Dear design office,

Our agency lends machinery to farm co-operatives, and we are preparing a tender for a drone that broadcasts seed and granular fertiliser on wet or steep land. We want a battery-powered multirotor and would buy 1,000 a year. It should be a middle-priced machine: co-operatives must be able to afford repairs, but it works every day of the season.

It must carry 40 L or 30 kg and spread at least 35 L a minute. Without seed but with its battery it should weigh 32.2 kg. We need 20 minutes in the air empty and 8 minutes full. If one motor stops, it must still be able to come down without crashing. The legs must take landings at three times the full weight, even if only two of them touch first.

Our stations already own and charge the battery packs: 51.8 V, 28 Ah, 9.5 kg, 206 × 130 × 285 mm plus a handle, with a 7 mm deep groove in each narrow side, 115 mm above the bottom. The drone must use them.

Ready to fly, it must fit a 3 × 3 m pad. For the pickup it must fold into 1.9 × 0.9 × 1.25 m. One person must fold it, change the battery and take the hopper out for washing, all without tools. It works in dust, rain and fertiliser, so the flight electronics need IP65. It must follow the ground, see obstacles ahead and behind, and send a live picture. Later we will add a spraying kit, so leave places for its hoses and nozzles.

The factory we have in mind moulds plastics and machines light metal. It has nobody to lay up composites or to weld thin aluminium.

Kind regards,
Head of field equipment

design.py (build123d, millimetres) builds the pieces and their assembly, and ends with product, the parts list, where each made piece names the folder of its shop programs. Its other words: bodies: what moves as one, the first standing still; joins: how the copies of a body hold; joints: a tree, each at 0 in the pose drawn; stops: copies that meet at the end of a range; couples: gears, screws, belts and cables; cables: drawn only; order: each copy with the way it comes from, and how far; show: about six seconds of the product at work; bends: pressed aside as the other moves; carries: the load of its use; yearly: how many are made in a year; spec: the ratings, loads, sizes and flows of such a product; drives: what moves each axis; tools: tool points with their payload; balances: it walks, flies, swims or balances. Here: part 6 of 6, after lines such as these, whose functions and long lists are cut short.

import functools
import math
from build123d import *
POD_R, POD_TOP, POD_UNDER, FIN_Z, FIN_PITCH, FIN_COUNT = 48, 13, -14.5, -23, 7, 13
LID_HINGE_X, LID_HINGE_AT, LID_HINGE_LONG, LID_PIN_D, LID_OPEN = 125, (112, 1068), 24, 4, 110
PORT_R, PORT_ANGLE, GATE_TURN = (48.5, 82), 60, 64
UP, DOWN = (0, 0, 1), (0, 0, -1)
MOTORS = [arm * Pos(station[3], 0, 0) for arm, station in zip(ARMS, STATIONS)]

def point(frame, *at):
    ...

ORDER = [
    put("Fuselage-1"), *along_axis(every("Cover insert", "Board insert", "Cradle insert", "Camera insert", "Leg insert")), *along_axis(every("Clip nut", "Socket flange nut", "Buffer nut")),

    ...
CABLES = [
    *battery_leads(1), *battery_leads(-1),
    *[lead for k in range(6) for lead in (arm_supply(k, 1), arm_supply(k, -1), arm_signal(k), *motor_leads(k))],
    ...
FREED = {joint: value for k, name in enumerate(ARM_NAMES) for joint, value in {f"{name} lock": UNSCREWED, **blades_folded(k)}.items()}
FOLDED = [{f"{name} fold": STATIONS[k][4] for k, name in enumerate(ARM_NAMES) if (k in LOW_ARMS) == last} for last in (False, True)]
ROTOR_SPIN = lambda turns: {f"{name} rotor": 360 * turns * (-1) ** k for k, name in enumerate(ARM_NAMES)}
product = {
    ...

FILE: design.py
    # Rails
    #   The power module takes 2.5 A through its own 5 A fuse, an XT30 plug and an 18 AWG pair under the right rail, and feeds nothing but the avionics.
    #   The spreader takes 4 A, 7.6 A at its peak, through its own 10 A fuse, an XT30 plug and an 18 AWG lead under the left rail to the keyed supply plug.
    #   All three fuses are sand-filled ceramic cartridges that break 1500 A at 150 V DC; a dead short behind one draws about 1100 A.
    # 12 V, 6 A from the power module: radio receiver with the camera and its lamps; bus hub with the three radars (power and CAN in one lead). Through the hub the module reports the pack's voltage.
    # 5 V, 3 A from the power module: flight controller and satellite receiver.
    # 51.8 V through the control board's 8 A fuse: disc motor (3.6 A, 7.2 A peak, own driver; speed command out, Hall pulses back), on four cores of the neck's 8-core lead.
    # 12 V, 3 A from the control board's 75 V converter, down to a pack of 30 V: gate servo (1.5 A) and empty sensor, on the other four cores.
    # Signals: one grey lead from the flight controller to each speed controller; the three signal plugs carry the disc command and the gate command (3.3 V pulses) and the empty signal, which pulls
    #   the flight controller's level-switch input low. Each signal has a pole of its own beside the common ground, so that crossed plugs connect nothing.
    # There are no brakes and no wired stop button: the motors are disarmed by radio and stop when their signal is lost, and the control board then shuts the gate.
    # The small plugs of the signal leads inside the covers and pods are not drawn
    "cables": CABLES, "order": ORDER,
    "show": [*[{"move": move, "seconds": 0.5} for move in (FREED, *FOLDED)], *[{"move": dict.fromkeys(move, 0), "seconds": 0.5} for move in FOLDED[::-1]],
             {"move": {**dict.fromkeys(FREED, 0), "gate": -GATE_TURN, "lid": LID_OPEN}, "seconds": 0.7}, {"move": {"lid": 0}, "seconds": 0.5},
             {"move": {**ROTOR_SPIN(2), "disc": 360, "gate": 0}, "seconds": 1.2}, {"move": {**ROTOR_SPIN(7), "disc": 1440}, "seconds": 2, "steady": True}],
    "carries": [{"on": ["Hopper-1"], "newtons": 300}],
    "spec": {"grams": 32200, "volts": 51.8, "ip": 65, "run_hours": 0.33,
             "loads": [{"on": f"Motor pod-{k + 1}", "newtons": 260, "way": list(UP), "at": point(MOTORS[k], 0, 0, POD_TOP)} for k in (1, 2, 3)]},  # a rotor's full thrust
}
